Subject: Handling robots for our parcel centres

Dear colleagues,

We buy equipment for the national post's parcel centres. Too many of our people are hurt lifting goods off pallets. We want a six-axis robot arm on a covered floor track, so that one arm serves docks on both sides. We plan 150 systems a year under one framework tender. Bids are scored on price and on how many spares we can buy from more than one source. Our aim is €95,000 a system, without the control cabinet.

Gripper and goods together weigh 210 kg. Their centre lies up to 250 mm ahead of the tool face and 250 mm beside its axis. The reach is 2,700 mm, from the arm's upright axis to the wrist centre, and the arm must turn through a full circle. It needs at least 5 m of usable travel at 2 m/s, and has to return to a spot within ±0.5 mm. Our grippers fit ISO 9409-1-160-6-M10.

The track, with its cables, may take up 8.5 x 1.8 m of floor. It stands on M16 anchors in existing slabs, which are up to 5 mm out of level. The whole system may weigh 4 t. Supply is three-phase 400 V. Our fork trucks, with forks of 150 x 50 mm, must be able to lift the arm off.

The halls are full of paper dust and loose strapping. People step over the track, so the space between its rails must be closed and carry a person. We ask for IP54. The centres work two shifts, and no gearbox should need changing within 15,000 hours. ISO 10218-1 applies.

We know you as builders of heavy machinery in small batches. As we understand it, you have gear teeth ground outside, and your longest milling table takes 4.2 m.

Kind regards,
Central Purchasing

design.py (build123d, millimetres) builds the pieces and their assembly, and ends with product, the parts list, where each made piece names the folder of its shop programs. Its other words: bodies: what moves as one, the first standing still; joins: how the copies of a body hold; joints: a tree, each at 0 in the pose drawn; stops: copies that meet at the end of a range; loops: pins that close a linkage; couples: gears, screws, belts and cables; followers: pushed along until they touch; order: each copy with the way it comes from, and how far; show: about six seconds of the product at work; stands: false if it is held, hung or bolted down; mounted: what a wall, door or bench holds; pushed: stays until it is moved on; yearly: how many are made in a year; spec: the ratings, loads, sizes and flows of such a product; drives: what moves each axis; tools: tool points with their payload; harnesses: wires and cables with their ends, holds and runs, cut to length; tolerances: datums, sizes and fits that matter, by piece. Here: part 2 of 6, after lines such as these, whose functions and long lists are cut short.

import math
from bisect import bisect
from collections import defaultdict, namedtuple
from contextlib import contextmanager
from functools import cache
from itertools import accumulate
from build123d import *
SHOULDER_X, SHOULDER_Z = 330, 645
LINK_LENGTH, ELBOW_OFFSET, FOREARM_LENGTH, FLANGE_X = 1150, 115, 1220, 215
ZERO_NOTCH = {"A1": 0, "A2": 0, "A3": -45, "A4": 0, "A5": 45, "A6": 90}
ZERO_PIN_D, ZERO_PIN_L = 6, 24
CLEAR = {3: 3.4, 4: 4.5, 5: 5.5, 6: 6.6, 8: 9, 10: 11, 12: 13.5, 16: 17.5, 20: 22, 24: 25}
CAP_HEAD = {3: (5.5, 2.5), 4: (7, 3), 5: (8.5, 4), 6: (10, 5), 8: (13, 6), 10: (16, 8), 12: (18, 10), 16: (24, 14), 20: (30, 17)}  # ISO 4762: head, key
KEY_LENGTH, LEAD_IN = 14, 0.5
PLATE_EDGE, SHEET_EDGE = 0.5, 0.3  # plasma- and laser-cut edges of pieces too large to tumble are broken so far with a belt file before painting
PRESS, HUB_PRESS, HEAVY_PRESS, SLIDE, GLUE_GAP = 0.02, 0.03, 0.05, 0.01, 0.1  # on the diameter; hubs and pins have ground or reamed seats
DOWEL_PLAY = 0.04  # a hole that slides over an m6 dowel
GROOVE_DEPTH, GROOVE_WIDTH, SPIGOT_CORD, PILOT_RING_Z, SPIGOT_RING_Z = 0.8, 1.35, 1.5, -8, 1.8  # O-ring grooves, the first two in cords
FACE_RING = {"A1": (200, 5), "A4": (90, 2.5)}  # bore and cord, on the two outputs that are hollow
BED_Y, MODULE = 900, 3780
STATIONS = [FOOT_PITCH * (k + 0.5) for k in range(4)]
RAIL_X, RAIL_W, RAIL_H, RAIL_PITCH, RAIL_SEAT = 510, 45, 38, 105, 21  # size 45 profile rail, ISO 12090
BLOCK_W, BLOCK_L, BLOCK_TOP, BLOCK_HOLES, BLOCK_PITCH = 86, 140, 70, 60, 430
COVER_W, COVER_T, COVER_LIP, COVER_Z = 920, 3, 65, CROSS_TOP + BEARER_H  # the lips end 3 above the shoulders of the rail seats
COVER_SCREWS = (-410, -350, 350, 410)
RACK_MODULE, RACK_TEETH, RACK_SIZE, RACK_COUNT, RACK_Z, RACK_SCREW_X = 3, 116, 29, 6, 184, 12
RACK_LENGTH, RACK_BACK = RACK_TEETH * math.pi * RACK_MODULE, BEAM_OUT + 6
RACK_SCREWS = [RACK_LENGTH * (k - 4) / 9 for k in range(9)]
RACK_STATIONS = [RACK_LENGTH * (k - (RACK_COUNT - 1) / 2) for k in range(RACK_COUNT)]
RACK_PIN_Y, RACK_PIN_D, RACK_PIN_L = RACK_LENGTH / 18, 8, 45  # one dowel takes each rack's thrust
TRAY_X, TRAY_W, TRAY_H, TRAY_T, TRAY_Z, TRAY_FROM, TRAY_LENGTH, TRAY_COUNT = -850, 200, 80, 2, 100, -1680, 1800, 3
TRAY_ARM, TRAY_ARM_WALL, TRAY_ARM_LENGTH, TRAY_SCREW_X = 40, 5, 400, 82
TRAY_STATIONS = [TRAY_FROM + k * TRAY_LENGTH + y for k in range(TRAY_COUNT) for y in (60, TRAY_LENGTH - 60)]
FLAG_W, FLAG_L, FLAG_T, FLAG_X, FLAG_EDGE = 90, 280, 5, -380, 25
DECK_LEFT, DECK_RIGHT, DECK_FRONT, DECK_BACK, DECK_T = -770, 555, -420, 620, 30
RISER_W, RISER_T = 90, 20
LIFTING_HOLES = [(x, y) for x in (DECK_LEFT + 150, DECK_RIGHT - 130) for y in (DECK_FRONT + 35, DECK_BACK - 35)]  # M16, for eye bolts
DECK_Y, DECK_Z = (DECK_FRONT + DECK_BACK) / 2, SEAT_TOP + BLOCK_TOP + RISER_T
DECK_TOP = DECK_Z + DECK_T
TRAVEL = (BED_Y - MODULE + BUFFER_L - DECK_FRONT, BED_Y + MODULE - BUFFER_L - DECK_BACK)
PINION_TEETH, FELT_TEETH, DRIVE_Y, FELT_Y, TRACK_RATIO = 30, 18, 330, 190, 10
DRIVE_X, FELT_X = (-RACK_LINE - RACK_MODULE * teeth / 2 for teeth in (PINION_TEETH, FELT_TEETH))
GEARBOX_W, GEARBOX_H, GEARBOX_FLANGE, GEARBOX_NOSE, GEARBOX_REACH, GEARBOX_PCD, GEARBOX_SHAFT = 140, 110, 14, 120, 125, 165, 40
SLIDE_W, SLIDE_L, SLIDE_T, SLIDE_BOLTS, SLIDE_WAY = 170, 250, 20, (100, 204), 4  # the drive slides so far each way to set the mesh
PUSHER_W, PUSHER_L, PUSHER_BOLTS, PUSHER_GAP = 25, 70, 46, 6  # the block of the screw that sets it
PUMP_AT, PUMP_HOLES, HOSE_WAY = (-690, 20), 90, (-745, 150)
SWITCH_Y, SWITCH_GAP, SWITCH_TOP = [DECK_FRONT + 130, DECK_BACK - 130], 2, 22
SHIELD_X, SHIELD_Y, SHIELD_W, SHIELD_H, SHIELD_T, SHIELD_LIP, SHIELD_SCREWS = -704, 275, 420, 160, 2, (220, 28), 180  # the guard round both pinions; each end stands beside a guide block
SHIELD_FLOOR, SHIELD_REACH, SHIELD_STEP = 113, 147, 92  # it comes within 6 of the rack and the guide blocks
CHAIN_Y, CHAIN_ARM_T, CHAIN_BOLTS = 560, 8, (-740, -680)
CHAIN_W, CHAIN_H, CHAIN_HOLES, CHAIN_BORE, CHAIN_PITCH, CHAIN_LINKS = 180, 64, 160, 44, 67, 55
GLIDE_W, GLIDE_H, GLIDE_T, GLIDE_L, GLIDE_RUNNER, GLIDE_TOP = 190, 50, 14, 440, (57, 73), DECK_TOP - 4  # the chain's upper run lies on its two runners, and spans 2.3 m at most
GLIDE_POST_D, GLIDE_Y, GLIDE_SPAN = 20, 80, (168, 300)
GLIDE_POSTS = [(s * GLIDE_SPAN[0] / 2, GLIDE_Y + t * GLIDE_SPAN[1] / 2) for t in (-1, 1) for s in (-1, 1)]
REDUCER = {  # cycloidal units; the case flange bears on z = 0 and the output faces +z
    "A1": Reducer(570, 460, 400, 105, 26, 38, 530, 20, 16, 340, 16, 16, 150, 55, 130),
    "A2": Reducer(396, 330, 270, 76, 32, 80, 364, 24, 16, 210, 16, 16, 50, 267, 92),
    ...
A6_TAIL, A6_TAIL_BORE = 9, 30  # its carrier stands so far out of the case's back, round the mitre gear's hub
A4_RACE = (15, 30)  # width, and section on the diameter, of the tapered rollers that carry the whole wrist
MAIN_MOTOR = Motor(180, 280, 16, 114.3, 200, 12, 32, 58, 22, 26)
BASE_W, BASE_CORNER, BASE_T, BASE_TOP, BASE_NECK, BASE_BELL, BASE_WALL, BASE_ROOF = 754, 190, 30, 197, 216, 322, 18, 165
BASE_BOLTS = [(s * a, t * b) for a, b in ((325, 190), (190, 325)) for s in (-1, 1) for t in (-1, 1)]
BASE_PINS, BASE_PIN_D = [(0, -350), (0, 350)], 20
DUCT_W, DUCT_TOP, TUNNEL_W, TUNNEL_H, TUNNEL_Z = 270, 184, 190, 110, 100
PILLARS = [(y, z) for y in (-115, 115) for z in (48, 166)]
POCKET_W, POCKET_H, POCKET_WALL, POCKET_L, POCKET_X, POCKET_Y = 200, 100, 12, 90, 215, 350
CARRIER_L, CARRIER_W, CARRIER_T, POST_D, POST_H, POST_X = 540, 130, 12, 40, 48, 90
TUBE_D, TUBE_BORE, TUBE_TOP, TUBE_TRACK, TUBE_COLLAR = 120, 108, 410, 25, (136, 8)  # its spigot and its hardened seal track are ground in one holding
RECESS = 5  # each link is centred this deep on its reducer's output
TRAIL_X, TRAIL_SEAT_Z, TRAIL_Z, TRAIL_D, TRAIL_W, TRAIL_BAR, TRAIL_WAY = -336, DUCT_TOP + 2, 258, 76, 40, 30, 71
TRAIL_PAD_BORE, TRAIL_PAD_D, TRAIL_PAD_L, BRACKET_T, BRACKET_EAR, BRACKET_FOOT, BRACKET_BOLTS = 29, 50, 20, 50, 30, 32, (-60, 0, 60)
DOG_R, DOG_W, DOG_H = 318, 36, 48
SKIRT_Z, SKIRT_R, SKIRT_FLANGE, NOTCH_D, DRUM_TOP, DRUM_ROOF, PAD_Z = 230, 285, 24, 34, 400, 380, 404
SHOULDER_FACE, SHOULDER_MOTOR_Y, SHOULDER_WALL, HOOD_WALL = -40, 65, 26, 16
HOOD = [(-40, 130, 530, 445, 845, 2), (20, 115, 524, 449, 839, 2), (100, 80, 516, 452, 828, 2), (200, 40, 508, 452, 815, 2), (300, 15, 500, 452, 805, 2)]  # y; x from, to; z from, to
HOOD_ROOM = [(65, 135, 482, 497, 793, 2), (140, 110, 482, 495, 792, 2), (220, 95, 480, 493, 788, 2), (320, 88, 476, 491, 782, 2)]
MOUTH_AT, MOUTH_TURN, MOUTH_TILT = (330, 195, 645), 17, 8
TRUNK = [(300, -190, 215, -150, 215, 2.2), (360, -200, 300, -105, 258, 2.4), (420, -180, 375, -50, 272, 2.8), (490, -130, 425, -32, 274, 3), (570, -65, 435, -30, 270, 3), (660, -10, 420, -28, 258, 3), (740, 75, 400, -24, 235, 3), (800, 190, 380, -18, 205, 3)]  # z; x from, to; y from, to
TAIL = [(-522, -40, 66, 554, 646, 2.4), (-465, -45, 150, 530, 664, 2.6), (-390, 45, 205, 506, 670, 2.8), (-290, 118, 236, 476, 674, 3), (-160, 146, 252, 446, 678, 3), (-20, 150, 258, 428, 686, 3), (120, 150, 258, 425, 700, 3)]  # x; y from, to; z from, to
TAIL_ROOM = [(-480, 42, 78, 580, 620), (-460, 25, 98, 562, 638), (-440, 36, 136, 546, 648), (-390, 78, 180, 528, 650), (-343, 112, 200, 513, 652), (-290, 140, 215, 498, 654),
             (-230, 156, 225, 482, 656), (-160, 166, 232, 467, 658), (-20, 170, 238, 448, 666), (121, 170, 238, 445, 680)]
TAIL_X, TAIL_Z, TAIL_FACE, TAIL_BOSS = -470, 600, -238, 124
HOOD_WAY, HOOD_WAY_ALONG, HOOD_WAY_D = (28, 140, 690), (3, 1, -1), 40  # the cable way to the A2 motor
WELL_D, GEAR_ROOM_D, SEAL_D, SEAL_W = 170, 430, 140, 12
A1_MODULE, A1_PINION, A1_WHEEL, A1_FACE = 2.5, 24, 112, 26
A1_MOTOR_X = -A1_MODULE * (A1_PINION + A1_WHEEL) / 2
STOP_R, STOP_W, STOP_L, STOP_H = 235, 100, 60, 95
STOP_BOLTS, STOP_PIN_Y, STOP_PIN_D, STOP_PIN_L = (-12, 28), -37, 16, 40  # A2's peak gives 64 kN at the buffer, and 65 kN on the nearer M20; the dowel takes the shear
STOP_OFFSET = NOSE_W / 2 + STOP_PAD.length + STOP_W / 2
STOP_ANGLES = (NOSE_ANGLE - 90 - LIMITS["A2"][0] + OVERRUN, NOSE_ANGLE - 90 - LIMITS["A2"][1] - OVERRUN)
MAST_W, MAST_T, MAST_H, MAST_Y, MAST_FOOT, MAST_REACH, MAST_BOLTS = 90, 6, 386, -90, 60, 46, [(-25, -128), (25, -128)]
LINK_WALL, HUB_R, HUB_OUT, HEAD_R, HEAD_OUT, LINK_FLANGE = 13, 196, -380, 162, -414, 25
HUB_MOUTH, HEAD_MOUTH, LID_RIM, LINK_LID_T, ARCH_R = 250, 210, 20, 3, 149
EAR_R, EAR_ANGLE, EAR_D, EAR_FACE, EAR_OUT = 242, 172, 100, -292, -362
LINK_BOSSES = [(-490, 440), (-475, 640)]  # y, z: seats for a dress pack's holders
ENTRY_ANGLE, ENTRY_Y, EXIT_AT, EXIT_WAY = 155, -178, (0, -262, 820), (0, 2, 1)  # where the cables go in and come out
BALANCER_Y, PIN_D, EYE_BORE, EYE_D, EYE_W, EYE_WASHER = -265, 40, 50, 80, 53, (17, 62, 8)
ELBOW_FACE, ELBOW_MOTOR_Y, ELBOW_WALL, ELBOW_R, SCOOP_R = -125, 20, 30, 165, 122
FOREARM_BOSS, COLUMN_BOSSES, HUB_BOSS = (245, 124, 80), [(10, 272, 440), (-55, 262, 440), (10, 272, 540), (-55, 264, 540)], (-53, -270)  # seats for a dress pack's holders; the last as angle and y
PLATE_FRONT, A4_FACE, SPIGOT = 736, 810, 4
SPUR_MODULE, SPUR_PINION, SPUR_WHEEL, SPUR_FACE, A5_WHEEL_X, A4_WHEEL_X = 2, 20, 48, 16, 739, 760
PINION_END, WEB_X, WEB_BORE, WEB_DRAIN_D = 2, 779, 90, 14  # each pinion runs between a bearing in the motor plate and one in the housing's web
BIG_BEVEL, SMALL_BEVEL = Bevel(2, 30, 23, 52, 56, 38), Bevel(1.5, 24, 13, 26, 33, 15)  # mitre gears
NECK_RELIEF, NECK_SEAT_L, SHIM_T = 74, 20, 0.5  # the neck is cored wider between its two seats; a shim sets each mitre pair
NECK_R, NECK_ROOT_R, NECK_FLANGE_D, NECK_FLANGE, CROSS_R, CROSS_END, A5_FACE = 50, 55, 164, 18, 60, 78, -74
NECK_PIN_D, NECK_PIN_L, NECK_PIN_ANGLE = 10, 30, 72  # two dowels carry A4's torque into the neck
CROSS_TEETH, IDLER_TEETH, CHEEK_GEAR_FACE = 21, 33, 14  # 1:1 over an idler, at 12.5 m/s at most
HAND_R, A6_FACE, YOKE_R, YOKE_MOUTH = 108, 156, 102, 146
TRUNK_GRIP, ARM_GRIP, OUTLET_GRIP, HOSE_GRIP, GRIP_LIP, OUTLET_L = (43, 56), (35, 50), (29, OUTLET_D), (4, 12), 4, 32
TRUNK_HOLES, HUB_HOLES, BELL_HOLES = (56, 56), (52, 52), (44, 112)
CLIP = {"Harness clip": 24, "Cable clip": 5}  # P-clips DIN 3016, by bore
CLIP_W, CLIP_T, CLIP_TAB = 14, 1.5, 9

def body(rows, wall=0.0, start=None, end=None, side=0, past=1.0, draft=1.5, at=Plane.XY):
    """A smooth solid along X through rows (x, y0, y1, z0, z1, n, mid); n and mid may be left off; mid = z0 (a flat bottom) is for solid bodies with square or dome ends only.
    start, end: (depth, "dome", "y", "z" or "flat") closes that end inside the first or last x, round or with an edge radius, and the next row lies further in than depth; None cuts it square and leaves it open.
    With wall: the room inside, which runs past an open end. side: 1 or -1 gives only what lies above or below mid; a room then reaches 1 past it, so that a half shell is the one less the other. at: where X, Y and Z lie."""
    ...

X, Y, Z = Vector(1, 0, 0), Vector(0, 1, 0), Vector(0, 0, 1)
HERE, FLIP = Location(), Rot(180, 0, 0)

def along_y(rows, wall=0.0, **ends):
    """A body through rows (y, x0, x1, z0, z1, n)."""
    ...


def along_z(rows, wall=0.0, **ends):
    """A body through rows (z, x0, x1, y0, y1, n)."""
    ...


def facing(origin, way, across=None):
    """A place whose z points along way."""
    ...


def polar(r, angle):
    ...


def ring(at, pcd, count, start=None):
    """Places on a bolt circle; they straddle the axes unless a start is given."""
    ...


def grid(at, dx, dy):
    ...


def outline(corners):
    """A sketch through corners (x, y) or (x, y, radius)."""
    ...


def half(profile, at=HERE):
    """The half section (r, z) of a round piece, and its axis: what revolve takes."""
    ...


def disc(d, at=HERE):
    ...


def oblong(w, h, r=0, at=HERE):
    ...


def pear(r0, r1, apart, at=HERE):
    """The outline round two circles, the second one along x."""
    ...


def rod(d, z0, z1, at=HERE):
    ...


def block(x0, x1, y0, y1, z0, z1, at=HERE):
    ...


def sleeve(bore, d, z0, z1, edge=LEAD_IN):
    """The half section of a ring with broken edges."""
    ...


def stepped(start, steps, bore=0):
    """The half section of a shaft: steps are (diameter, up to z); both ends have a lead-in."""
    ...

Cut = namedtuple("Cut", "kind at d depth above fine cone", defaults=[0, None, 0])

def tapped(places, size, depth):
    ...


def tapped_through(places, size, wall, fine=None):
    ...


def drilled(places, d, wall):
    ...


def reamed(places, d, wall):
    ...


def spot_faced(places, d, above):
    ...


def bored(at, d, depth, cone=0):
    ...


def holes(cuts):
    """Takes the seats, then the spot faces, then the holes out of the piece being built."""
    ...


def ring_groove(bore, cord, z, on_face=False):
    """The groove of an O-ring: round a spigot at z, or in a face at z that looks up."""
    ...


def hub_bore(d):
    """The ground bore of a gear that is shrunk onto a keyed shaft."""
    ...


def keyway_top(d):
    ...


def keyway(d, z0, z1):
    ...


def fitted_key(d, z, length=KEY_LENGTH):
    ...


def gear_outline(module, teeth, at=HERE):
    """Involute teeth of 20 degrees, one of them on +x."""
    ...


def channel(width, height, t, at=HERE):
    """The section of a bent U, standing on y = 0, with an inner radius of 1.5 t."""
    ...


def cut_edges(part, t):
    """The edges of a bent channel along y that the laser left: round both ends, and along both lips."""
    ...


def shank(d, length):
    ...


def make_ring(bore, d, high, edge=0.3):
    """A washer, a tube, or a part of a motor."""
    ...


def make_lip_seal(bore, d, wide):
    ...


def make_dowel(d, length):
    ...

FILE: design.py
@cache
def make_rack():
    pitch, slope = math.pi * RACK_MODULE, math.tan(math.radians(20))
    line, start = RACK_MODULE - RACK_SIZE, -RACK_COUNT * RACK_LENGTH / 2
    root, tip = line + 1.25 * RACK_MODULE, line - RACK_MODULE
    wide = lambda x: pitch / 4 + (x - line) * slope
    teeth = [(x, start + (k + 0.5) * pitch + s * wide(x)) for k in range(RACK_COUNT * RACK_TEETH) for s, x in ((-1, root), (-1, tip), (1, tip), (1, root))]
    with BuildPart() as part:  # six racks end to end, set with a gauge rack and drawn as one run
        extrude(outline([(0, start), (root, start), *teeth, (root, -start), (0, -start)]), RACK_SIZE)
        with Locations(*[(-RACK_SCREW_X, y + dy, RACK_SIZE) for y in RACK_STATIONS for dy in RACK_SCREWS]):
            CounterBoreHole(CLEAR[8] / 2, 7.5, 9, RACK_SIZE)
        with Locations(*[(-RACK_SCREW_X, y + RACK_PIN_Y, RACK_SIZE) for y in RACK_STATIONS]):
            Hole(RACK_PIN_D / 2, RACK_SIZE)
    return part.part


COVER_HOLES = [(x, y) for x in COVER_SCREWS for y in STATIONS if abs(x) == max(COVER_SCREWS) or y == max(STATIONS)]


@cache
def make_cover():
    with BuildPart() as part:  # its top is z = 0
        extrude(channel(COVER_W, COVER_LIP, COVER_T, facing((0, 1, 0), Y)), MODULE - 2)
        chamfer(cut_edges(part, COVER_T), SHEET_EDGE)
        with Locations(*COVER_HOLES):
            Hole(CLEAR[6] / 2, COVER_T)
    return part.part


CHAIN_FIXED_Y = CHAIN_Y + sum(TRAVEL) / 2
TRAY_SCREWS = [(s * TRAY_SCREW_X, y - TRAY_FROM) for y in TRAY_STATIONS for s in (-1, 1)]
TRAY_HOLES = [(x, y) for x, y in TRAY_SCREWS if y < TRAY_LENGTH]
TRAY_HOLES += [(x, (y - BED_Y - TRAY_FROM) % TRAY_LENGTH) for x, y in ((-CHAIN_HOLES / 2, CHAIN_FIXED_Y), (CHAIN_HOLES / 2, CHAIN_FIXED_Y), *GLIDE_POSTS)]


@cache
def make_chain_tray():
    with BuildPart() as part:
        extrude(channel(TRAY_W, TRAY_H, TRAY_T, facing((0, TRAY_LENGTH - 1, 0), -Y)), TRAY_LENGTH - 2)
        chamfer(cut_edges(part, TRAY_T), SHEET_EDGE)
        with Locations(*TRAY_HOLES):
            Hole(CLEAR[6] / 2)
    return part.part


GLIDE_POST_H = GLIDE_TOP - GLIDE_H - TRAY_Z - TRAY_T
GLIDE_POST_CUTS = tapped([Pos(0, 0, GLIDE_POST_H), FLIP], 6, 16)


@cache
def make_glide_post():
    with BuildPart() as part:
        extrude(disc(GLIDE_POST_D), GLIDE_POST_H)
        holes(GLIDE_POST_CUTS)
    return part.part


def make_glide_bar():
    side, (inner, outer) = [(GLIDE_L / 2, GLIDE_T), (GLIDE_L / 2 - 120, GLIDE_H)], GLIDE_RUNNER
    with BuildPart() as part:
        extrude(oblong(GLIDE_W, GLIDE_L, 0, Pos(0, GLIDE_Y)), GLIDE_T)
        for x in (-outer, inner):
            extrude(facing((x, GLIDE_Y, 0), X) * outline(side + [(-y, z) for y, z in side[::-1]]), outer - inner)
        with Locations(*GLIDE_POSTS):
            Hole(CLEAR[6] / 2)
    return part.part


@cache
def make_limit_flag():
    with BuildPart() as part:
        extrude(oblong(FLAG_W, FLAG_L, 4, Pos(0, FLAG_L / 2 - FLAG_EDGE)), FLAG_T)
        with Locations(*[(x - FLAG_X, 0) for x in COVER_SCREWS[:2]]):
            Hole(CLEAR[6] / 2)
    return part.part


# ======== The carriage ========

BLOCK_SCREWS = [at for k in (-1, 0, 1) for at in grid(Pos(0, k * BLOCK_PITCH), BLOCK_HOLES, BLOCK_HOLES)]
RISER_CUTS = drilled([Pos(0, 0, RISER_T) * at for at in BLOCK_SCREWS], CLEAR[12], RISER_T)


@cache
def make_riser():
    with BuildPart() as part:
        extrude(oblong(RISER_W, DECK_BACK - DECK_FRONT), RISER_T)
        holes(RISER_CUTS)
    return part.part


DECK_FACE, DECK_SINK = Pos(0, 0, DECK_T), 13
ON_DECK = DECK_FACE * Rot(0, 0, -90)
DECK_SCREWS = [Pos(s * RAIL_X, DECK_Y, DECK_T - DECK_SINK) * at for s in (-1, 1) for at in BLOCK_SCREWS]
SLIDE_SEAT, FELT_SEAT, PUMP_SEAT = (DECK_FACE * Pos(*p) for p in ((DRIVE_X, DRIVE_Y), (FELT_X, FELT_Y), PUMP_AT))
GEARBOX_SEAT, PUSHER_SEAT = Pos(0, 0, SLIDE_T), SLIDE_SEAT * Pos(-(SLIDE_W + PUSHER_W) / 2 - PUSHER_GAP, 0)
SWITCH_SEATS = [DECK_FACE * Pos(FLAG_X, y) for y in SWITCH_Y]
DECK_CLIPS = [DECK_FACE * Pos(x, y) * Rot(0, 0, 90) for x, y in ((-450, 300), (-450, -120))]
SHIELD_SEAT = facing((SHIELD_X, SHIELD_Y, 0), X)  # y is up on this place
SHIELD_HOLES = grid(facing((0, 0, 12 - SHIELD_LIP[1]), -Y), SHIELD_SCREWS, 0)
DECK_CUTS = (tapped(DECK_CLIPS + [SHIELD_SEAT * at for at in SHIELD_HOLES], 6, 12) + bored(SLIDE_SEAT, GEARBOX_NOSE + 2 * SLIDE_WAY, DECK_T)
             + tapped_through(grid(SLIDE_SEAT, *SLIDE_BOLTS), 12, DECK_T) + tapped(grid(PUSHER_SEAT, 0, PUSHER_BOLTS), 10, 19)
             + spot_faced(DECK_SCREWS, 20, DECK_SINK) + drilled(DECK_SCREWS, CLEAR[12], DECK_T - DECK_SINK)
             + tapped_through([ON_DECK * Pos(*p) for p in BASE_BOLTS], 24, DECK_T) + reamed([ON_DECK * Pos(*p) for p in BASE_PINS], BASE_PIN_D - HUB_PRESS, DECK_T)
             + tapped_through([DECK_FACE * Pos(*p) for p in LIFTING_HOLES], 16, DECK_T) + tapped([facing((0, DECK_FRONT, DECK_T / 2), -Y)], 10, 19) + drilled([DECK_FACE * Pos(*HOSE_WAY)], HOSE_GRIP[1], DECK_T)
             + drilled([FELT_SEAT], CLEAR[10], DECK_T) + tapped_through(SWITCH_SEATS, 12, DECK_T, 1) + tapped(grid(PUMP_SEAT, 0, PUMP_HOLES), 8, 16) + tapped([DECK_FACE * Pos(x, CHAIN_Y) for x in CHAIN_BOLTS], 10, 19))


def deck_outline():
    return oblong(DECK_RIGHT - DECK_LEFT, DECK_BACK - DECK_FRONT, 10, Pos((DECK_LEFT + DECK_RIGHT) / 2, DECK_Y))


def make_deck():
    with BuildPart() as part:
        extrude(deck_outline(), DECK_T)
        chamfer(part.edges().filter_by(Plane.XY), PLATE_EDGE)
        holes(DECK_CUTS)
    return part.part


SLIDE_CUTS = bored(GEARBOX_SEAT, GEARBOX_NOSE, SLIDE_T) + tapped_through(ring(GEARBOX_SEAT, GEARBOX_PCD, 4), 10, SLIDE_T)


def slide_outline():
    with BuildSketch() as sketch:
        RectangleRounded(SLIDE_W, SLIDE_L, 8)
        with GridLocations(*SLIDE_BOLTS, 2, 2):
            SlotCenterToCenter(2 * SLIDE_WAY, 14.5, mode=Mode.SUBTRACT)
    return sketch.sketch


def make_drive_slide():
    with BuildPart() as part:
        extrude(slide_outline(), SLIDE_T)
        holes(SLIDE_CUTS)
    return part.part


PUSHER_SCREW = facing((-PUSHER_W / 2, 0, SLIDE_T / 2), -X)
PUSHER_CUTS = drilled(grid(Pos(0, 0, SLIDE_T), 0, PUSHER_BOLTS), CLEAR[10], SLIDE_T) + tapped_through([PUSHER_SCREW], 10, PUSHER_W)


def make_jack_block():
    with BuildPart() as part:
        extrude(oblong(PUSHER_W, PUSHER_L), SLIDE_T)
        holes(PUSHER_CUTS)
    return part.part


def make_sword_pin():
    with BuildPart() as part:  # DIN 6321 C: it bears across the line to the round pin only
        add(make_dowel(BASE_PIN_D, 50))
        for s in (-1, 1):
            extrude(Pos(0, 0, DECK_T - 2) * outline([(s * 2, -11), (s * 11, -11), (s * 11, 11), (s * 2, 11), (s * 7, 0)]), 30, mode=Mode.SUBTRACT)
    return part.part


CHAIN_ARM_CUTS = tapped_through(grid(Pos(TRAY_X, 0, CHAIN_ARM_T), CHAIN_HOLES, 0), 6, CHAIN_ARM_T)


def make_chain_arm():
    left, right = TRAY_X - CHAIN_W / 2 - 5, CHAIN_BOLTS[1] + 25
    with BuildPart() as part:
        extrude(oblong(right - left, 70, 8, Pos((left + right) / 2, 0)), CHAIN_ARM_T)
        with Locations(*[(x, 0) for x in CHAIN_BOLTS]):
            Hole(CLEAR[10] / 2)
        holes(CHAIN_ARM_CUTS)
    return part.part


@cache
def make_chain_end():
    with BuildPart() as part:
        extrude(oblong(CHAIN_W, CHAIN_H, 3), 6)
        extrude(oblong(CHAIN_W - 40, CHAIN_H, 3), CHAIN_H)
        add(rod(CHAIN_BORE, -CHAIN_H, CHAIN_H, facing((0, 0, CHAIN_H / 2), Y)), mode=Mode.SUBTRACT)
        with Locations(*grid(HERE, CHAIN_HOLES, 0)):
            Hole(CLEAR[6] / 2)
    return part.part


# A spur gear: teeth from z0 to z1, on a hub that runs from 0 to its length, with a keyway on +x.
# Those of the arm mesh at 12 to 16 m/s: their flanks are ground after hardening, to this grade of ISO 1328 and with this crown.
FLANK_GRADE, FLANK_CROWN = 5, 0.005
Spur = namedtuple("Spur", "module teeth z0 z1 hub length bore")
SPUR = {"Track pinion": Spur(RACK_MODULE, PINION_TEETH, 0, 30, 64, 44, GEARBOX_SHAFT),
        "A1 pinion": Spur(A1_MODULE, A1_PINION, 26, 56, 50, 56, MAIN_MOTOR.shaft),
        "Wrist pinion": Spur(SPUR_MODULE, SPUR_PINION, PINION_END, PINION_END + SPUR_FACE, 30, A4_WHEEL_X - A5_WHEEL_X + SPUR_FACE + 2 * PINION_END, 16),
        "A4 wheel": Spur(SPUR_MODULE, SPUR_WHEEL, 0, SPUR_FACE, 72, SPUR_FACE + 3, 54),
        "A5 wheel": Spur(SPUR_MODULE, SPUR_WHEEL, 0, SPUR_FACE, 56, SPUR_FACE + 3, 38),
        "Cross gear": Spur(SPUR_MODULE, CROSS_TEETH, 6, 6 + CHEEK_GEAR_FACE, 32, 6 + CHEEK_GEAR_FACE, 19)}
TOOTH_EDGE = 1.5  # the tips are chamfered at both ends, to slide into mesh


def tooth_tips(tip, z0, z1, past=0):
    return [(tip - TOOTH_EDGE, z0), (tip + past, z0 + TOOTH_EDGE + past), (tip + past, z1 - TOOTH_EDGE - past), (tip - TOOTH_EDGE, z1)]


def toothed_rim(module, teeth, bore, z0, z1):
    extrude(gear_outline(module, teeth, Pos(0, 0, z0)), z1 - z0)
    revolve(*half([(bore / 2, z0), *tooth_tips(module * (teeth + 2) / 2, z0, z1, 1), (bore / 2, z1)], Rot(0, 0, 180 / teeth)), mode=Mode.INTERSECT)


def gear_blank(g, stock=0):
    a, hub, tip, e = hub_bore(g.bore) / 2 - stock, g.hub / 2, g.module * (g.teeth + 2) / 2, LEAD_IN
    low = [(hub - e, 0), (hub, e), (hub, g.z0)] if g.z0 else []
    high = [(hub, g.z1), (hub, g.length - e), (hub - e, g.length)] if g.z1 < g.length else []
    return [(a, e), (a + e, 0), *low, *tooth_tips(tip, g.z0, g.z1), *high, (a + e, g.length), (a, g.length - e)]


@cache
def make_spur_gear(name):
    g = SPUR[name]
    with BuildPart() as part:
        toothed_rim(g.module, g.teeth, g.hub - 2, g.z0, g.z1)
        revolve(*half(sleeve(hub_bore(g.bore), g.hub, 0, g.length)))
        keyway(g.bore, 0, g.length)
    return part.part


def make_felt_pinion():
    with BuildPart() as part:
        extrude(gear_outline(RACK_MODULE, FELT_TEETH), 28)
        Hole(6.05)
    return part.part


FELT_DROP = DECK_Z - RACK_Z - 1
FELT_STUD = stepped(-FELT_DROP, [(12, 28.5 - FELT_DROP), (24, 0)])
OIL_INLET = facing((-12, 0, 42 - FELT_DROP), -X)
OIL_WAYS = [Cut("ream blind", Pos(0, 0, -FELT_DROP) * FLIP, 4, 45), *drilled([facing((6, 0, 20 - FELT_DROP), X)], 2.5, 12), Cut("ream blind", OIL_INLET, 3, 12)]
FELT_STUD_CUTS = tapped([Pos(0, 0, -FELT_DROP) * FLIP], 5, 12) + tapped([HERE], 10, 18)


def make_felt_stud():
    with BuildPart() as part:
        revolve(*half(FELT_STUD))
        holes(FELT_STUD_CUTS)
        for cut in OIL_WAYS:
            holes([cut])
    return part.part


HOSE_SEAT = Pos(FELT_Y - SHIELD_Y, OIL_INLET.position.Z) * FLIP


def make_pinion_guard():
    t, r, corner, (lip_w, lip) = SHIELD_T, 1.5 * SHIELD_T, 2.5 * SHIELD_T, SHIELD_LIP
    side = [(0, -lip), (0, t, r + t), (t - SHIELD_H, t, r), (t - SHIELD_H, SHIELD_FLOOR), (-SHIELD_H, SHIELD_FLOOR), (-SHIELD_H, 0, r + t), (-t, 0, r), (-t, -lip)]
    with BuildPart() as part:
        extrude(facing((corner - SHIELD_W / 2, 0, 0), X) * outline(side), SHIELD_W - 2 * corner)
        extrude(channel(SHIELD_W, SHIELD_REACH, t, facing((0, -corner, 0), -Y)), SHIELD_H - 2 * corner)
        add([block(*sorted((s * lip_w / 2, s * SHIELD_W)), -corner, 0, -lip, t) for s in (-1, 1)], mode=Mode.SUBTRACT)
        add(block(-SHIELD_W, SHIELD_W, -SHIELD_H, -SHIELD_STEP, SHIELD_FLOOR, SHIELD_REACH), mode=Mode.SUBTRACT)  # the rack passes here
        holes(drilled([HOSE_SEAT], HOSE_GRIP[1], t) + drilled([at * FLIP for at in SHIELD_HOLES], CLEAR[6], t))
    return part.part


CHAIN_R = (DECK_TOP + CHAIN_ARM_T - TRAY_Z - TRAY_T) / 2
CHAIN_LENGTH = CHAIN_LINKS * CHAIN_PITCH + 2 * CHAIN_H


def chain_point(s):
    """Along and up from the fixed end's middle, to a point that lies s along the chain."""
    turn = math.pi * CHAIN_R
    lower = (CHAIN_LENGTH - turn + CHAIN_Y - CHAIN_FIXED_Y) / 2
    angle = min(max(s - lower, 0), turn) / CHAIN_R
    return Vector(min(s, lower) + CHAIN_R * math.sin(angle) - max(s - lower - turn, 0), CHAIN_R * (1 - math.cos(angle)))


def make_energy_chain():
    pins, side, r = [chain_point(CHAIN_H + k * CHAIN_PITCH) for k in range(CHAIN_LINKS + 1)], CHAIN_W / 2 - 20, CHAIN_H / 2
    with BuildPart() as part:
        links = [block(r, CHAIN_H, 5 - r, r - 5, s * (side - 6) - 5, s * (side - 6) + 5) for s in (-1, 1)]
        for k, (a, b) in enumerate(zip(pins, pins[1:])):
            at, inset = Pos(a) * Rot(0, 0, math.degrees(math.atan2((b - a).Y, (b - a).X))), k % 2
            links += [Solid.extrude(pear(r - inset, r - inset, (b - a).length, at * Pos(0, 0, s * (side - 4 * inset))), (0, 0, -5 * s)) for s in (-1, 1)]
            links += [block(CHAIN_PITCH / 2 - 7, CHAIN_PITCH / 2 + 7, s * (r - 4) - 2, s * (r - 4) + 2, 2 + 4 * inset - side, side - 2 - 4 * inset, at) for s in (-1, 1)]
        add(links)
    return part.part


def clip_eye(name):
    return facing((0, CLIP[name] / 2 + CLIP_TAB, CLIP[name] / 2 + CLIP_T), X)


@cache
def make_clip(name):
    with BuildPart() as part:
        add(block(-CLIP_W / 2, CLIP_W / 2, -7, clip_eye(name).position.Y, 0, 2 * CLIP_T))
        add(rod(CLIP[name] + 2 * CLIP_T, -CLIP_W / 2, CLIP_W / 2, clip_eye(name)))
        add(rod(CLIP[name], -CLIP_W, CLIP_W, clip_eye(name)), mode=Mode.SUBTRACT)
        Hole(CLEAR[6] / 2)
    return part.part


def make_oil_pump():
    with BuildPart() as part:
        extrude(oblong(70, PUMP_HOLES + 22, 8), 6)
        revolve(*half([(0, 6), (34, 6), (34, 50), (31, 52), (31, 120, 10), (0, 120)]))
        with Locations(*grid(HERE, 0, PUMP_HOLES)):
            Hole(CLEAR[8] / 2, 6)
    return part.part


SWITCH_REACH = DECK_TOP - COVER_Z - COVER_T - FLAG_T - SWITCH_GAP


@cache
def make_limit_switch():
    with BuildPart() as part:
        revolve(*half([*shank(12, SWITCH_REACH), (6, SWITCH_TOP), (0, SWITCH_TOP)]))
    return part.part


PINION_DROP = DECK_TOP - RACK_Z - 1
GEARBOX_DROP = PINION_DROP + SLIDE_T
GEARBOX_CUTS = tapped_through(ring(Pos(0, 0, GEARBOX_H), MAIN_MOTOR.pcd, 4), 12, 20)
GEARBOX_SHAFT_CUTS = tapped([Pos(0, 0, 1 - GEARBOX_DROP) * FLIP], 16, 28)

def make_gearbox_case():
    with BuildPart() as part:
        extrude(oblong(GEARBOX_W, GEARBOX_W, 8), GEARBOX_FLANGE)
        revolve(*half(stepped(-GEARBOX_REACH, [(GEARBOX_NOSE - 2, -SLIDE_T), (GEARBOX_NOSE - 0.04, 0), (GEARBOX_W - 4, GEARBOX_H - 1)])))
        extrude(oblong(MAIN_MOTOR.square, MAIN_MOTOR.square, 22, Pos(0, 0, GEARBOX_H)), -20)
        with Locations(*ring(Pos(0, 0, GEARBOX_H), GEARBOX_PCD, 4)):
            CounterBoreHole(CLEAR[10] / 2, 8.5, GEARBOX_H - GEARBOX_FLANGE, GEARBOX_H)
        revolve(*half([(0, -GEARBOX_REACH), (27.55, -GEARBOX_REACH), (27.55, -0.1), (52, -0.1), (52, 52.1), (25.05, 52.1), (25.05, GEARBOX_H - 6), (MAIN_MOTOR.pilot / 2, GEARBOX_H - 6), (MAIN_MOTOR.pilot / 2, GEARBOX_H), (0, GEARBOX_H)]), mode=Mode.SUBTRACT)
        holes(GEARBOX_CUTS)
    return part.part


def make_gearbox_output():
    with BuildPart() as part:
        revolve(*half(stepped(1 - GEARBOX_DROP, [(GEARBOX_SHAFT, SPUR["Track pinion"].length - GEARBOX_DROP), (55, 0), (102, 40)])))
        fitted_key(GEARBOX_SHAFT, 22 - GEARBOX_DROP, 36)
        holes(GEARBOX_SHAFT_CUTS)
    return part.part


def make_gearbox_input():
    with BuildPart() as part:
        revolve(*half(stepped(40.5, [(70, 52), (50, GEARBOX_H - 8)])))
        add(rod(MAIN_MOTOR.shaft, GEARBOX_H - MAIN_MOTOR.reach - 2, GEARBOX_H), mode=Mode.SUBTRACT)
        keyway(MAIN_MOTOR.shaft, GEARBOX_H - MAIN_MOTOR.reach, GEARBOX_H)
    return part.part


# ======== Servo motors: the flange bears on z = 0, the shaft points to +z, the sockets stand on +x ========

def motor_bore(m):
    return m.square - 24


def motor_stations(m):
    """Where the winding, the brake and the resolver begin."""
    return {"winding": (-0.6 * m.length, 0.6 * m.length - 24), "brake": (-0.78 * m.length, 0.15 * m.length), "resolver": (-0.88 * m.length, 0.07 * m.length)}


def motor_sockets(m, mouth):
    """The mouths of the power and the signal socket; mouth is 1 if they are turned toward the flange."""
    return [facing((m.square / 2 + 19, s * m.socket, -0.76 * m.length + mouth * 26), mouth * Z) for s in (-1, 1)]


def spigot_ring(m):
    return round(2 * (m.pilot - 2 * GROOVE_DEPTH * SPIGOT_CORD)) / 2, SPIGOT_CORD


@cache
def make_motor_case(m, mouth=1):
    a, rear, cap = m.square / 2, -0.9 * m.length, 0.36 * m.square
    waist = m.pcd / 2 * math.sqrt(2) - a - (CAP_HEAD[m.screw][0] / 2 + 2) * math.sqrt(2)
    eight = [(x * s, y * t) for s, t, pair in ((1, 1, 1), (-1, 1, -1), (-1, -1, 1), (1, -1, -1)) for x, y in ((a, waist), (waist, a))[::pair]]
    with BuildPart() as part:
        extrude(oblong(m.square, m.square, m.square / 9), -m.flange)
        extrude(outline(eight), -0.14 * m.length)
        extrude(outline([(0.97 * x, 0.97 * y) for x, y in eight]), rear)
        extrude(Pos(0, 0, rear) * outline(eight), 0.28 * m.length)
        revolve(*half([(0, rear), (cap, rear), (cap - 2, -m.length, 6), (0, -m.length)]))
        revolve(*half(sleeve(1.4 * cap, 1.4 * cap + 4, -m.length, 1.5 - m.length, 0)), mode=Mode.SUBTRACT)  # the seam round the resolver's lid
        revolve(*half(stepped(-2, [(m.pilot - 0.04, 3.5)], m.pilot - 16)))
        ring_groove(*spigot_ring(m), SPIGOT_RING_Z)
        for at in motor_sockets(m, mouth):
            extrude(oblong(26, 26, 5, facing((a, at.position.Y, -0.76 * m.length), X)), 32)
            add(rod(23, -20, 0, at))
        revolve(*half([(0, 4), (m.shaft / 2 + 3.05, 4), (m.shaft / 2 + 3.05, -20), (motor_bore(m) / 2, -20), (motor_bore(m) / 2, rear + 4), (m.shaft / 2 + 0.05, rear + 4), (m.shaft / 2 + 0.05, 8 - m.length), (0, 8 - m.length)]), mode=Mode.SUBTRACT)
        holes(drilled(ring(HERE, m.pcd, 4), CLEAR[m.screw], m.flange))
    return part.part


@cache
def make_motor_rotor(m):
    z, length = motor_stations(m)["winding"]
    with BuildPart() as part:
        revolve(*half(stepped(8.1 - m.length, [(m.shaft, z + 4), (0.55 * motor_bore(m), z + length - 4), (m.shaft + 14, -20.1), (m.shaft + 6, 2), (m.shaft, m.reach)])))
        fitted_key(m.shaft, 0.6 * m.reach, 0.6 * m.reach)
    return part.part


@cache
def make_motor_inside(m, what):
    return make_ring(0.55 * motor_bore(m) + 2 if what == "winding" else m.shaft + 2, motor_bore(m), motor_stations(m)[what][1], 2)


# ======== Cycloidal reducers ========

def reducer_races(r):
    """The two main bearings: where each begins, their width, the diameter between their rings and the outer one."""
    wide, section = A4_RACE if r == REDUCER["A4"] else (round((r.depth + r.length) / 7), (r.pilot - r.carrier) / 2)
    return (-r.depth + 2, r.length - RECESS - 11 - wide), wide, r.carrier + section / 2, r.carrier + section


def spigot(d):
    """What slides into a milled seat of this diameter."""
    return round(d - 0.04 - d / 2500, 2)


def neck_pins(at):
    return ring(at, REDUCER["A4"].out_pcd, 2, NECK_PIN_ANGLE)


def reducer_cuts(axis):
    r = REDUCER[axis]
    pins = [Cut("dowel", at, NECK_PIN_D - PRESS, NECK_PIN_L - NECK_FLANGE) for at in neck_pins(Pos(0, 0, r.length)) if axis == "A4"]
    return tapped(output_ring(axis, Pos(0, 0, r.length)), r.out_screw, 2 * r.out_screw) + pins


def pilot_ring(r):
    cord = 5 if r.pilot > 200 else 2.5
    return r.pilot - 2 * GROOVE_DEPTH * cord, cord


def pilot_cone(axis):
    """The lead-in of a reducer's seat: its mouth is wider than the O-ring."""
    return 3.5 if REDUCER[axis].pilot > 200 else 2


A1_DRAIN = facing((0, -SKIRT_R, REDUCER["A1"].thick / 2), -Y)  # at the foot of A1's oil
GUIDE_SEATS = ring(Pos(0, 0, REDUCER["A3"].thick), REDUCER["A3"].pcd, 4, 0)
CASE_CUTS = {"A1": tapped_through([A1_DRAIN], 16, 14, 1.5), "A3": tapped(GUIDE_SEATS, 6, 12), "A4": drilled(ring(FLIP, REDUCER["A4"].pcd, 2), CLEAR[6], REDUCER["A4"].thick)}


def make_reducer_case(axis):
    r = REDUCER[axis]
    (low, high), wide, _, outer = reducer_races(r)
    p, o, pins, nose = spigot(r.pilot) / 2, outer / 2, outer / 2 - 2, r.length - RECESS - 2
    shoulder = [(p, r.thick), (p, nose)] if nose > r.thick else []
    with BuildPart() as part:
        revolve(*half([(o, -r.depth), (p - 1, -r.depth), (p, 1 - r.depth), (p, 0), (r.flange / 2 - 1, 0), (r.flange / 2, 1), (r.flange / 2, r.thick - 2), (r.flange / 2 - 2, r.thick), *shoulder,
                       (o, nose), (o, high), (pins, high), (pins, low + wide), (o, low + wide)]))
        ring_groove(*pilot_ring(r), PILOT_RING_Z)
        holes(drilled(ring(FLIP, r.pcd, r.count), CLEAR[r.screw], r.thick) + CASE_CUTS.get(axis, []))
        for rim, z in ((r.flange / 2, 0), (p, r.thick)):
            extrude(Rot(0, 0, ZERO_NOTCH[axis]) * Pos(rim, 0, z) * outline([(-0.7, 0), (0.3, -1), (0.3, 1)]), nose, mode=Mode.SUBTRACT)
        if axis == "A4":  # its notch runs on across the nose, under the neck's pin
            extrude(Rot(0, 0, ZERO_NOTCH[axis]) * facing((o + 2, 0, nose), X, Y) * outline([(0, -0.5), (0.8, 0.3), (-0.8, 0.3)]), p - o, mode=Mode.SUBTRACT)
        if axis == "A1":
            add(rod(6, 0, 58, facing((0, 13 - SKIRT_R, r.thick / 2), (0, 6, 1))), mode=Mode.SUBTRACT)  # from the drain to the room behind the lip seal
    return part.part


def make_reducer_carrier(axis):
    r = REDUCER[axis]
    (low, high), wide, between, _ = reducer_races(r)
    with BuildPart() as part:  # with its planets, cranks and cycloidal discs
        revolve(*half(sleeve(r.bore, r.carrier - 0.04, -r.depth, r.length)))
        for z0, z1 in ((-r.depth, low - 0.02), (high + wide + 0.02, high + wide + 1.7)):  # the shoulders that hold the main bearings
            revolve(*half(sleeve(r.bore, between, z0, z1)))
        revolve(*half([(spigot(r.carrier) / 2, r.length - RECESS), (r.carrier, r.length - RECESS), (r.carrier, r.length), (spigot(r.carrier) / 2 - LEAD_IN, r.length), (spigot(r.carrier) / 2, r.length - LEAD_IN)]), mode=Mode.SUBTRACT)
        add(rod(r.bore + 8, r.length - 24, r.length - 11.9), mode=Mode.SUBTRACT)
        if axis in FACE_RING:
            ring_groove(*FACE_RING[axis], r.length, on_face=True)
        else:
            add(rod(r.bore + 2, r.length - 4, r.length))  # the cap that keeps the oil in
        if axis == "A6":
            revolve(*half(sleeve(A6_TAIL_BORE, r.carrier - 2, -r.depth - A6_TAIL, 1 - r.depth)))
        holes(reducer_cuts(axis))
    return part.part


@cache
def make_main_bearing(axis):
    r = REDUCER[axis]
    _, wide, _, outer = reducer_races(r)
    return make_ring(r.carrier + 0.04, outer, wide, 1)


@cache
def make_output_seal(axis):
    return make_lip_seal(REDUCER[axis].carrier, reducer_races(REDUCER[axis])[3], 7)


MOTOR_GAP = {"A2": SHOULDER_MOTOR_Y - SHOULDER_FACE, "A3": ELBOW_MOTOR_Y - ELBOW_FACE}


def sun_gear(r, bore=0):
    revolve(*half(stepped(r.length - 23.9, [(r.bore + 7, r.length - 12)], bore)))


def make_sun_shaft(axis):
    r, start = REDUCER[axis], -MOTOR_GAP[axis]
    with BuildPart() as part:
        revolve(*half(stepped(start + 6, [(r.bore - 0.1, r.length - 12)])))
        sun_gear(r)
        add(rod(MAIN_MOTOR.shaft, start, start + MAIN_MOTOR.reach + 2), mode=Mode.SUBTRACT)
        keyway(MAIN_MOTOR.shaft, start, start + MAIN_MOTOR.reach)
    return part.part


def make_a1_centre_gear():
    r, top = REDUCER["A1"], SKIRT_Z - PAD_Z + 2 + SPUR["A1 pinion"].z0 + 2
    with BuildPart() as part:
        extrude(gear_outline(A1_MODULE, A1_WHEEL, Pos(0, 0, top)), A1_FACE)
        add(rod(r.bore - 0.1, top, r.length - 12))
        sun_gear(r)
        Hole(TUBE_D / 2 + 3)
    return part.part


def make_a4_input():
    r, start = REDUCER["A4"], A4_WHEEL_X - A4_FACE
    with BuildPart() as part:
        revolve(*half(stepped(start, [(54, start + SPUR["A4 wheel"].length), (r.bore - 0.1, r.length - 6)], 44)))
        sun_gear(r, 44)
        fitted_key(54, start + 9.5)
    return part.part


def make_large_shim():
    with BuildPart() as part:
        extrude(disc(BIG_BEVEL.hub - 2), SHIM_T)
        Hole(BIG_BEVEL.bore / 2 + 0.05)
        add(block(0, keyway_top(BIG_BEVEL.bore), -3.5, 3.5, 0, SHIM_T), mode=Mode.SUBTRACT)
    return part.part


def make_bevel_input(axis, bevel, apex, shim=0):
    """The input shaft of the A5 or A6 reducer, which carries a mitre gear whose apex lies so far behind the case flange."""
    r, start = REDUCER[axis], bevel_seat(bevel) - apex
    with BuildPart() as part:
        revolve(*half(stepped(start, [(bevel.bore, bevel.back + shim - apex), (r.bore - 0.1, r.length - 6)])))
        sun_gear(r)
        fitted_key(bevel.bore, bevel.back - apex - 9.5)
    return part.part


# ======== The arm's castings ========

A1_SEAT = Pos(0, 0, SKIRT_Z) * FLIP
A2_SEAT = facing((SHOULDER_X, SHOULDER_FACE, SHOULDER_Z), -Y)
A3_SEAT = facing((0, ELBOW_FACE, 0), -Y)
TUBE_AXIS = facing((0, 0, ELBOW_OFFSET), X)  # x is left and y is up on this place
A4_SEAT = TUBE_AXIS * Pos(0, 0, A4_FACE)
A5_SEAT = facing((0, A5_FACE, 0), -Y)
A6_SEAT = facing((A6_FACE, 0, 0), X)
LEFT, RIGHT, AHEAD = facing((0, 0, 0), Y), facing((0, 0, 0), -Y), facing((0, 0, 0), X)


def case_seat(axis, at, thread):
    """The pilot bore and the tapped ring that take a reducer's case."""
    r = REDUCER[axis]
    return bored(at, r.pilot, r.depth + 2, pilot_cone(axis)) + tapped(ring(at, r.pcd, r.count), r.screw, thread)


def boss(at, high=16):
    """A small cast boss, whose top is the place."""
    revolve(*half([(0, 0), (18, -1.5, 3), (21, -high), (0, -high)], at))


def bush_seat(at, wall, spans):
    """The cored way of the arm's cables is drilled to size, with the bush's four screws round it."""
    return drilled([at], ARM_GRIP[1], wall) + tapped(grid(at, *spans), 5, 12)


def zero_hole(at, kind="ream blind"):
    return [Cut(kind, at, ZERO_PIN_D - PRESS, ZERO_PIN_L / 2)]


def beside_nose(axis, face):
    """The place of a zero pin on the face that looks at a reducer's case."""
    return face * Pos(*polar((REDUCER[axis].pilot + ZERO_PIN_D) / 2 + 1, -ZERO_NOTCH[axis]))


def output_ring(axis, at):
    return ring(at, REDUCER[axis].out_pcd, REDUCER[axis].out_count)


def motor_seat(motor, at, wall):
    """Its tapped holes stop short of the oil behind the wall."""
    return bored(at, motor.pilot, wall) + tapped(ring(at, motor.pcd, 4), motor.screw, wall - 10)


BOX_SEAT = facing((-BASE_W / 2, 0, 0), -X, -Y)  # y is up on this place
BASE_SCREWS = output_ring("A1", Pos(0, 0, BASE_ROOF) * FLIP)
POSTS = grid(Pos(0, 0, BASE_T), 2 * POST_X, 2 * POCKET_Y)
A1_ZERO, TRAIL_SEAT = facing((BASE_NECK + 1, 0, BASE_TOP - 9), X), Pos(TRAIL_X, 0, TRAIL_SEAT_Z)
BASE_CUTS = (bored(Pos(0, 0, BASE_TOP), REDUCER["A1"].carrier, RECESS) + bored(Pos(0, 0, BASE_TOP - RECESS), TUBE_D, BASE_TOP - RECESS - BASE_ROOF)
             + drilled(output_ring("A1", Pos(0, 0, BASE_TOP - RECESS)), CLEAR[16], BASE_TOP - RECESS - BASE_ROOF) + spot_faced(BASE_SCREWS, 30, 2)
             + drilled([Pos(x, y, BASE_T) for x, y in BASE_BOLTS], CLEAR[24], BASE_T) + spot_faced([Pos(x, y, BASE_T) for x, y in BASE_BOLTS] + POSTS, 48, 4)
             + reamed([Pos(x, y) * FLIP for x, y in BASE_PINS], BASE_PIN_D + DOWEL_PLAY, BASE_T + 2) + tapped_through(POSTS, 16, BASE_T)
             + tapped([BOX_SEAT * Pos(*p) for p in PILLARS], 8, 16) + zero_hole(A1_ZERO) + tapped_through([TRAIL_SEAT * Pos(0, y) for y in BRACKET_BOLTS], 16, TRAIL_SEAT_Z - TUNNEL_Z - TUNNEL_H / 2))


@cache
def base_outside():
    with BuildPart() as part:
        extrude(oblong(BASE_W - 4, BASE_W - 4, BASE_CORNER), BASE_T + 2, taper=1.5)
        revolve(*half([(0, 20), (BASE_BELL, 20), (BASE_BELL, BASE_T + 4), (BASE_NECK + 6, 62, 70), (BASE_NECK, BASE_TOP), (0, BASE_TOP)]))
        extrude(BOX_SEAT * outline([(-DUCT_W / 2 - 5, 10), (DUCT_W / 2 + 5, 10), (DUCT_W / 2, DUCT_TOP, 18), (-DUCT_W / 2, DUCT_TOP, 18)]), -BASE_W / 3)
        fillet([e for e in part.edges(Select.NEW) if (e @ 0.5).Z > BASE_T + 5], 8)
        extrude(oblong(BRACKET_T + 4, DUCT_W - 40, 4, TRAIL_SEAT), -6)
    return part.part


@cache
def base_room():
    with BuildPart() as part:
        inner = BASE_NECK - BASE_WALL
        revolve(*half([(0, -10), (BASE_BELL - 25, -10), (BASE_BELL - 25, 20, 6), (inner + 6, 46, 80), (inner, BASE_ROOF - 2, 10), (TUBE_D / 2 - 4, BASE_ROOF - 2), (TUBE_D / 2 - 4, BASE_TOP + 10), (0, BASE_TOP + 10)]))
        extrude(oblong(TUNNEL_W, TUNNEL_H, 25, BOX_SEAT * Pos(0, TUNNEL_Z, 10)), -BASE_W / 3)
    return part.part


@cache
def make_base():
    with BuildPart() as part:
        add(base_outside())
        add(base_room(), mode=Mode.SUBTRACT)
        holes(BASE_CUTS)
    return part.part


A1_MOTOR_SEAT = Pos(A1_MOTOR_X, 0, PAD_Z)
A2_MOTOR_SEAT = facing((SHOULDER_X, SHOULDER_MOTOR_Y, SHOULDER_Z), Y)
TAIL_SEAT = facing((TAIL_X, TAIL_FACE, TAIL_Z), -Y)
STOP_LUGS = [A2_SEAT * Rot(0, 0, a) * Pos(STOP_R, s * STOP_OFFSET) for a, s in zip(STOP_ANGLES, (1, -1))]
STOP_SEATS = [STOP_LUGS[0], STOP_LUGS[1] * Rot(0, 0, 180)]
SKIRT_SCREWS = ring(Pos(0, 0, SKIRT_Z + SKIRT_FLANGE), REDUCER["A1"].pcd, REDUCER["A1"].count)
COLUMN_PLUGS = [Pos(-90, -135, PAD_Z), A2_MOTOR_SEAT * Pos(0, 112), A2_MOTOR_SEAT * Pos(0, -112)]  # A1's fill plug; A2's drain and fill plugs
PIN_DEPTH, LOCK_DEPTH, LOCK_R = 55, 38, 56
PIN_LOCK = TAIL_SEAT * facing((0, LOCK_R, -LOCK_DEPTH), Y)  # a dog-point screw enters the pin here
COLUMN_CUTS = (bored(A1_SEAT, REDUCER["A1"].pilot, 30, pilot_cone("A1")) + spot_faced(SKIRT_SCREWS, NOTCH_D, 70) + tapped_through(ring(A1_SEAT, REDUCER["A1"].pcd, REDUCER["A1"].count), 16, SKIRT_FLANGE)
               + bored(A1_MOTOR_SEAT, MAIN_MOTOR.pilot, 6) + bored(A1_MOTOR_SEAT * Pos(0, 0, -6), 76, PAD_Z - 6 - DRUM_ROOF) + tapped(ring(A1_MOTOR_SEAT, MAIN_MOTOR.pcd, 4), 12, 15)
               + bored(Pos(0, 0, PAD_Z), SEAL_D, SEAL_W) + tapped([facing(spot, Y) for spot in COLUMN_BOSSES], 10, 14) + tapped([Pos(x, y, PAD_Z) for x, y in MAST_BOLTS], 8, 15)
               + bored(A2_SEAT, REDUCER["A2"].pilot, 30, pilot_cone("A2")) + tapped(ring(A2_SEAT, REDUCER["A2"].pcd, REDUCER["A2"].count), 16, 28)
               + motor_seat(MAIN_MOTOR, A2_MOTOR_SEAT, SHOULDER_WALL) + tapped([at * Pos(0, y) for at in STOP_SEATS for y in STOP_BOLTS], 20, 32)
               + [Cut("ream blind", at * Pos(0, STOP_PIN_Y), STOP_PIN_D - HUB_PRESS, STOP_PIN_L / 2) for at in STOP_SEATS] + tapped_through([PIN_LOCK], 12, LOCK_R - PIN_D / 2 + 2)
               + bored(TAIL_SEAT, PIN_D, PIN_DEPTH) + tapped_through(COLUMN_PLUGS[:1], 16, PAD_Z - DRUM_ROOF, 1.5) + tapped_through(COLUMN_PLUGS[1:], 16, SHOULDER_WALL, 1.5))
MOUTH = Pos(MOUTH_AT) * Rot(0, 0, -MOUTH_TURN) * Rot(MOUTH_TILT, 0, 0) * LEFT


@cache
def column_casting():
    a1, a2 = REDUCER["A1"], REDUCER["A2"]
    motor_wall = SHOULDER_FACE - SHOULDER_MOTOR_Y
    floor = motor_wall + SHOULDER_WALL
    bay = MAIN_MOTOR.square / 2 + 8
    with BuildPart() as hollow:
        add(along_z(TRUNK[1:7], HOOD_WALL))
        revolve(*half([(0, 0), (600, 0), (600, DRUM_ROOF), (SKIRT_R - 40, DRUM_ROOF), (GEAR_ROOM_D / 2, DRUM_TOP + 1), (0, DRUM_TOP + 1)]), mode=Mode.SUBTRACT)
        add(block(-500, 500, -500, 500, -HOOD_WALL, 300, MOUTH), mode=Mode.SUBTRACT)
        add(rod(a2.flange + 14, motor_wall - 6, 200, A2_SEAT), mode=Mode.SUBTRACT)
        extrude(outline([(-400, -400), (WELL_D / 2 + HOOD_WALL, -400), (WELL_D / 2 + HOOD_WALL, bay + 4 + HOOD_WALL, 80 + HOOD_WALL), (-400, bay + 4 + HOOD_WALL)]), 900, mode=Mode.SUBTRACT)
    with BuildPart() as part:
        add(along_z(TRUNK))
        add(along_y(HOOD))
        fillet(part.edges(Select.NEW), 20)
        add(body(TAIL, start=(14, "dome"), draft=0))
        fillet(part.edges(Select.NEW), 15)
        revolve(*half([(0, 0), (TAIL_BOSS / 2 - 8, 0), (TAIL_BOSS / 2 - 3, -120), (TAIL_BOSS / 2 - 3, -300, 45), (0, -300)], TAIL_SEAT))
        fillet(part.edges(Select.NEW), 20)
        add(block(-500, 500, -500, 500, 0, 300, MOUTH), mode=Mode.SUBTRACT)
        fillet(part.edges(Select.NEW), 10)
        revolve(*half([(0, SKIRT_Z), (SKIRT_R, SKIRT_Z), (SKIRT_R, 282, 10), (SKIRT_R - 34, 300, 20), (SKIRT_R - 37, DRUM_TOP, 40), (0, DRUM_TOP)]))
        fillet(part.edges(Select.NEW), 12)
        extrude(Pos(0, 0, PAD_Z) * outline([(A1_MOTOR_X - bay, -bay, 30), (-115, -bay), (-115, -160, 20), (55, -160, 20), (55, bay), (A1_MOTOR_X - bay, bay, 30)]), -60)
        for seat in STOP_LUGS:
            extrude(seat * outline([(-135, -STOP_W / 2 - 6), (STOP_L / 2 + 2, -STOP_W / 2 - 4, 26), (STOP_L / 2 + 2, STOP_W / 2 + 4, 26), (-135, STOP_W / 2 + 6)]), -45)
        extrude(Pos(0, 0, SKIRT_Z) * outline([(SKIRT_R - 20, -DOG_W / 2), (DOG_R, -DOG_W / 2, 3), (DOG_R, DOG_W / 2, 3), (SKIRT_R - 20, DOG_W / 2)]), DOG_H)
        add(rod(60, -150, -30, A2_SEAT * Pos(*polar(172, -22))))  # the rib along the hood's chin
        for spot in COLUMN_BOSSES:
            boss(facing(spot, Y), 22)
        add(hollow.part, mode=Mode.SUBTRACT)
        add(along_y(HOOD_ROOM), mode=Mode.SUBTRACT)
        fillet(part.faces().filter_by(Plane(MOUTH)).sort_by(Axis(MOUTH))[-1].inner_wires()[0].edges(), 8)
        loft([oblong(y1 - y0, z1 - z0, 0.44 * (y1 - y0), facing((x, (y0 + y1) / 2, (z0 + z1) / 2), X)) for x, y0, y1, z0, z1 in TAIL_ROOM], ruled=True, mode=Mode.SUBTRACT)
        revolve(*half([(0, 0), (PIN_D / 2 - 4, 0), (PIN_D / 2 - 4, -PIN_DEPTH - 5), (TAIL_BOSS / 2 - 28, -PIN_DEPTH - 25), (TAIL_BOSS / 2 - 25, -276), (TAIL_BOSS / 2 - 42, -298), (0, -298)], TAIL_SEAT), mode=Mode.SUBTRACT)
        extrude(Pos(0, 0, PAD_Z) * outline([(A1_MOTOR_X - bay - 8, -170), (WELL_D / 2, -170), (WELL_D / 2, bay + 4, 80), (A1_MOTOR_X - bay - 8, bay + 4, 30)]), 500, mode=Mode.SUBTRACT)
        add(rod(a2.flange + 12, 0, 200, A2_SEAT), mode=Mode.SUBTRACT)
        add(rod(HOOD_WAY_D, -40, 110, facing(HOOD_WAY, HOOD_WAY_ALONG)), mode=Mode.SUBTRACT)
        revolve(*half([(0, SKIRT_Z), (a1.pilot / 2 - 4, SKIRT_Z), (a1.pilot / 2 - 4, SKIRT_Z + 28), (a1.pilot / 2 + 3, SKIRT_Z + 28), (a1.pilot / 2 + 3, SKIRT_Z + a1.depth + 8), (GEAR_ROOM_D / 2, DRUM_ROOF),
                       (TUBE_D / 2 + 4, DRUM_ROOF), (TUBE_D / 2 + 4, PAD_Z), (0, PAD_Z)]), mode=Mode.SUBTRACT)
        revolve(*half([(0, 0), (a2.pilot / 2 - 4, 0), (a2.pilot / 2 - 4, -28), (a2.pilot / 2 + 3, -28), (a2.pilot / 2 + 3, floor + 3), (a2.pilot / 2, floor), (MAIN_MOTOR.pilot / 2 - 4, floor),
                       (MAIN_MOTOR.pilot / 2 - 4, motor_wall), (0, motor_wall)], A2_SEAT), mode=Mode.SUBTRACT)
    return part.part


def make_column():
    with BuildPart() as part:
        add(column_casting())
        holes(COLUMN_CUTS)
    return part.part


HUB_IN, HEAD_IN = SHOULDER_FACE - REDUCER["A2"].length + RECESS, ELBOW_FACE - REDUCER["A3"].length + RECESS
HUB_FACE, HEAD_FACE = facing((0, HUB_IN, 0), Y), facing((0, HEAD_IN, LINK_LENGTH), Y)
HUB_LID, HEAD_LID = facing((0, HUB_OUT, 0), -Y), facing((0, HEAD_OUT, LINK_LENGTH), -Y)
HUB_SCREWS, HEAD_SCREWS = (output_ring(a, at * Pos(0, 0, -RECESS - LINK_FLANGE) * FLIP) for a, at in (("A2", HUB_FACE), ("A3", HEAD_FACE)))
EAR_SEAT = facing((0, EAR_FACE, 0), -Y) * Rot(0, 0, EAR_ANGLE) * Pos(EAR_R, 0)
ENTRY = Rot(0, -ENTRY_ANGLE, 0) * facing((HUB_R + 4, ENTRY_Y, 0), X)
EXIT, LINK_EARTH = facing(EXIT_AT, EXIT_WAY, Z), HUB_FACE * Pos(0, 0, -RECESS - LINK_FLANGE) * FLIP
BOSS_SEATS = [facing((0, y, z), -Y) for y, z in LINK_BOSSES] + [Rot(0, -HUB_BOSS[0], 0) * facing((HUB_R + 10, HUB_BOSS[1], 0), X)]
EAR_SCREW, A2_ZERO, A3_ZERO = EAR_SEAT * Pos(0, 0, EAR_FACE - EAR_OUT - 2), beside_nose("A2", HUB_FACE), beside_nose("A3", HEAD_FACE)
LINK_CUTS = (tapped(BOSS_SEATS, 10, 14) + bored(HUB_FACE, REDUCER["A2"].carrier, RECESS) + drilled(output_ring("A2", HUB_FACE * Pos(0, 0, -RECESS)), CLEAR[16], LINK_FLANGE)
             + bored(HEAD_FACE, REDUCER["A3"].carrier, RECESS) + drilled(output_ring("A3", HEAD_FACE * Pos(0, 0, -RECESS)), CLEAR[16], LINK_FLANGE)
             + spot_faced([*HUB_SCREWS, *HEAD_SCREWS, LINK_EARTH], 28, 2) + tapped([LINK_EARTH], 6, 12) + bored(EAR_SEAT * FLIP, PIN_D, PIN_DEPTH)
             + spot_faced([EAR_SCREW], 28, 2) + drilled([EAR_SCREW], CLEAR[16], EAR_FACE - EAR_OUT - 2 - PIN_DEPTH) + zero_hole(A2_ZERO) + zero_hole(A3_ZERO)
             + tapped(ring(HUB_LID, HUB_MOUTH + LID_RIM, 6) + ring(HEAD_LID, HEAD_MOUTH + LID_RIM, 6), 6, 12) + bush_seat(ENTRY, 30, HUB_HOLES) + bush_seat(EXIT, 55, BELL_HOLES))
UPRIGHT = Plane((0, 0, 0), Z, -X)
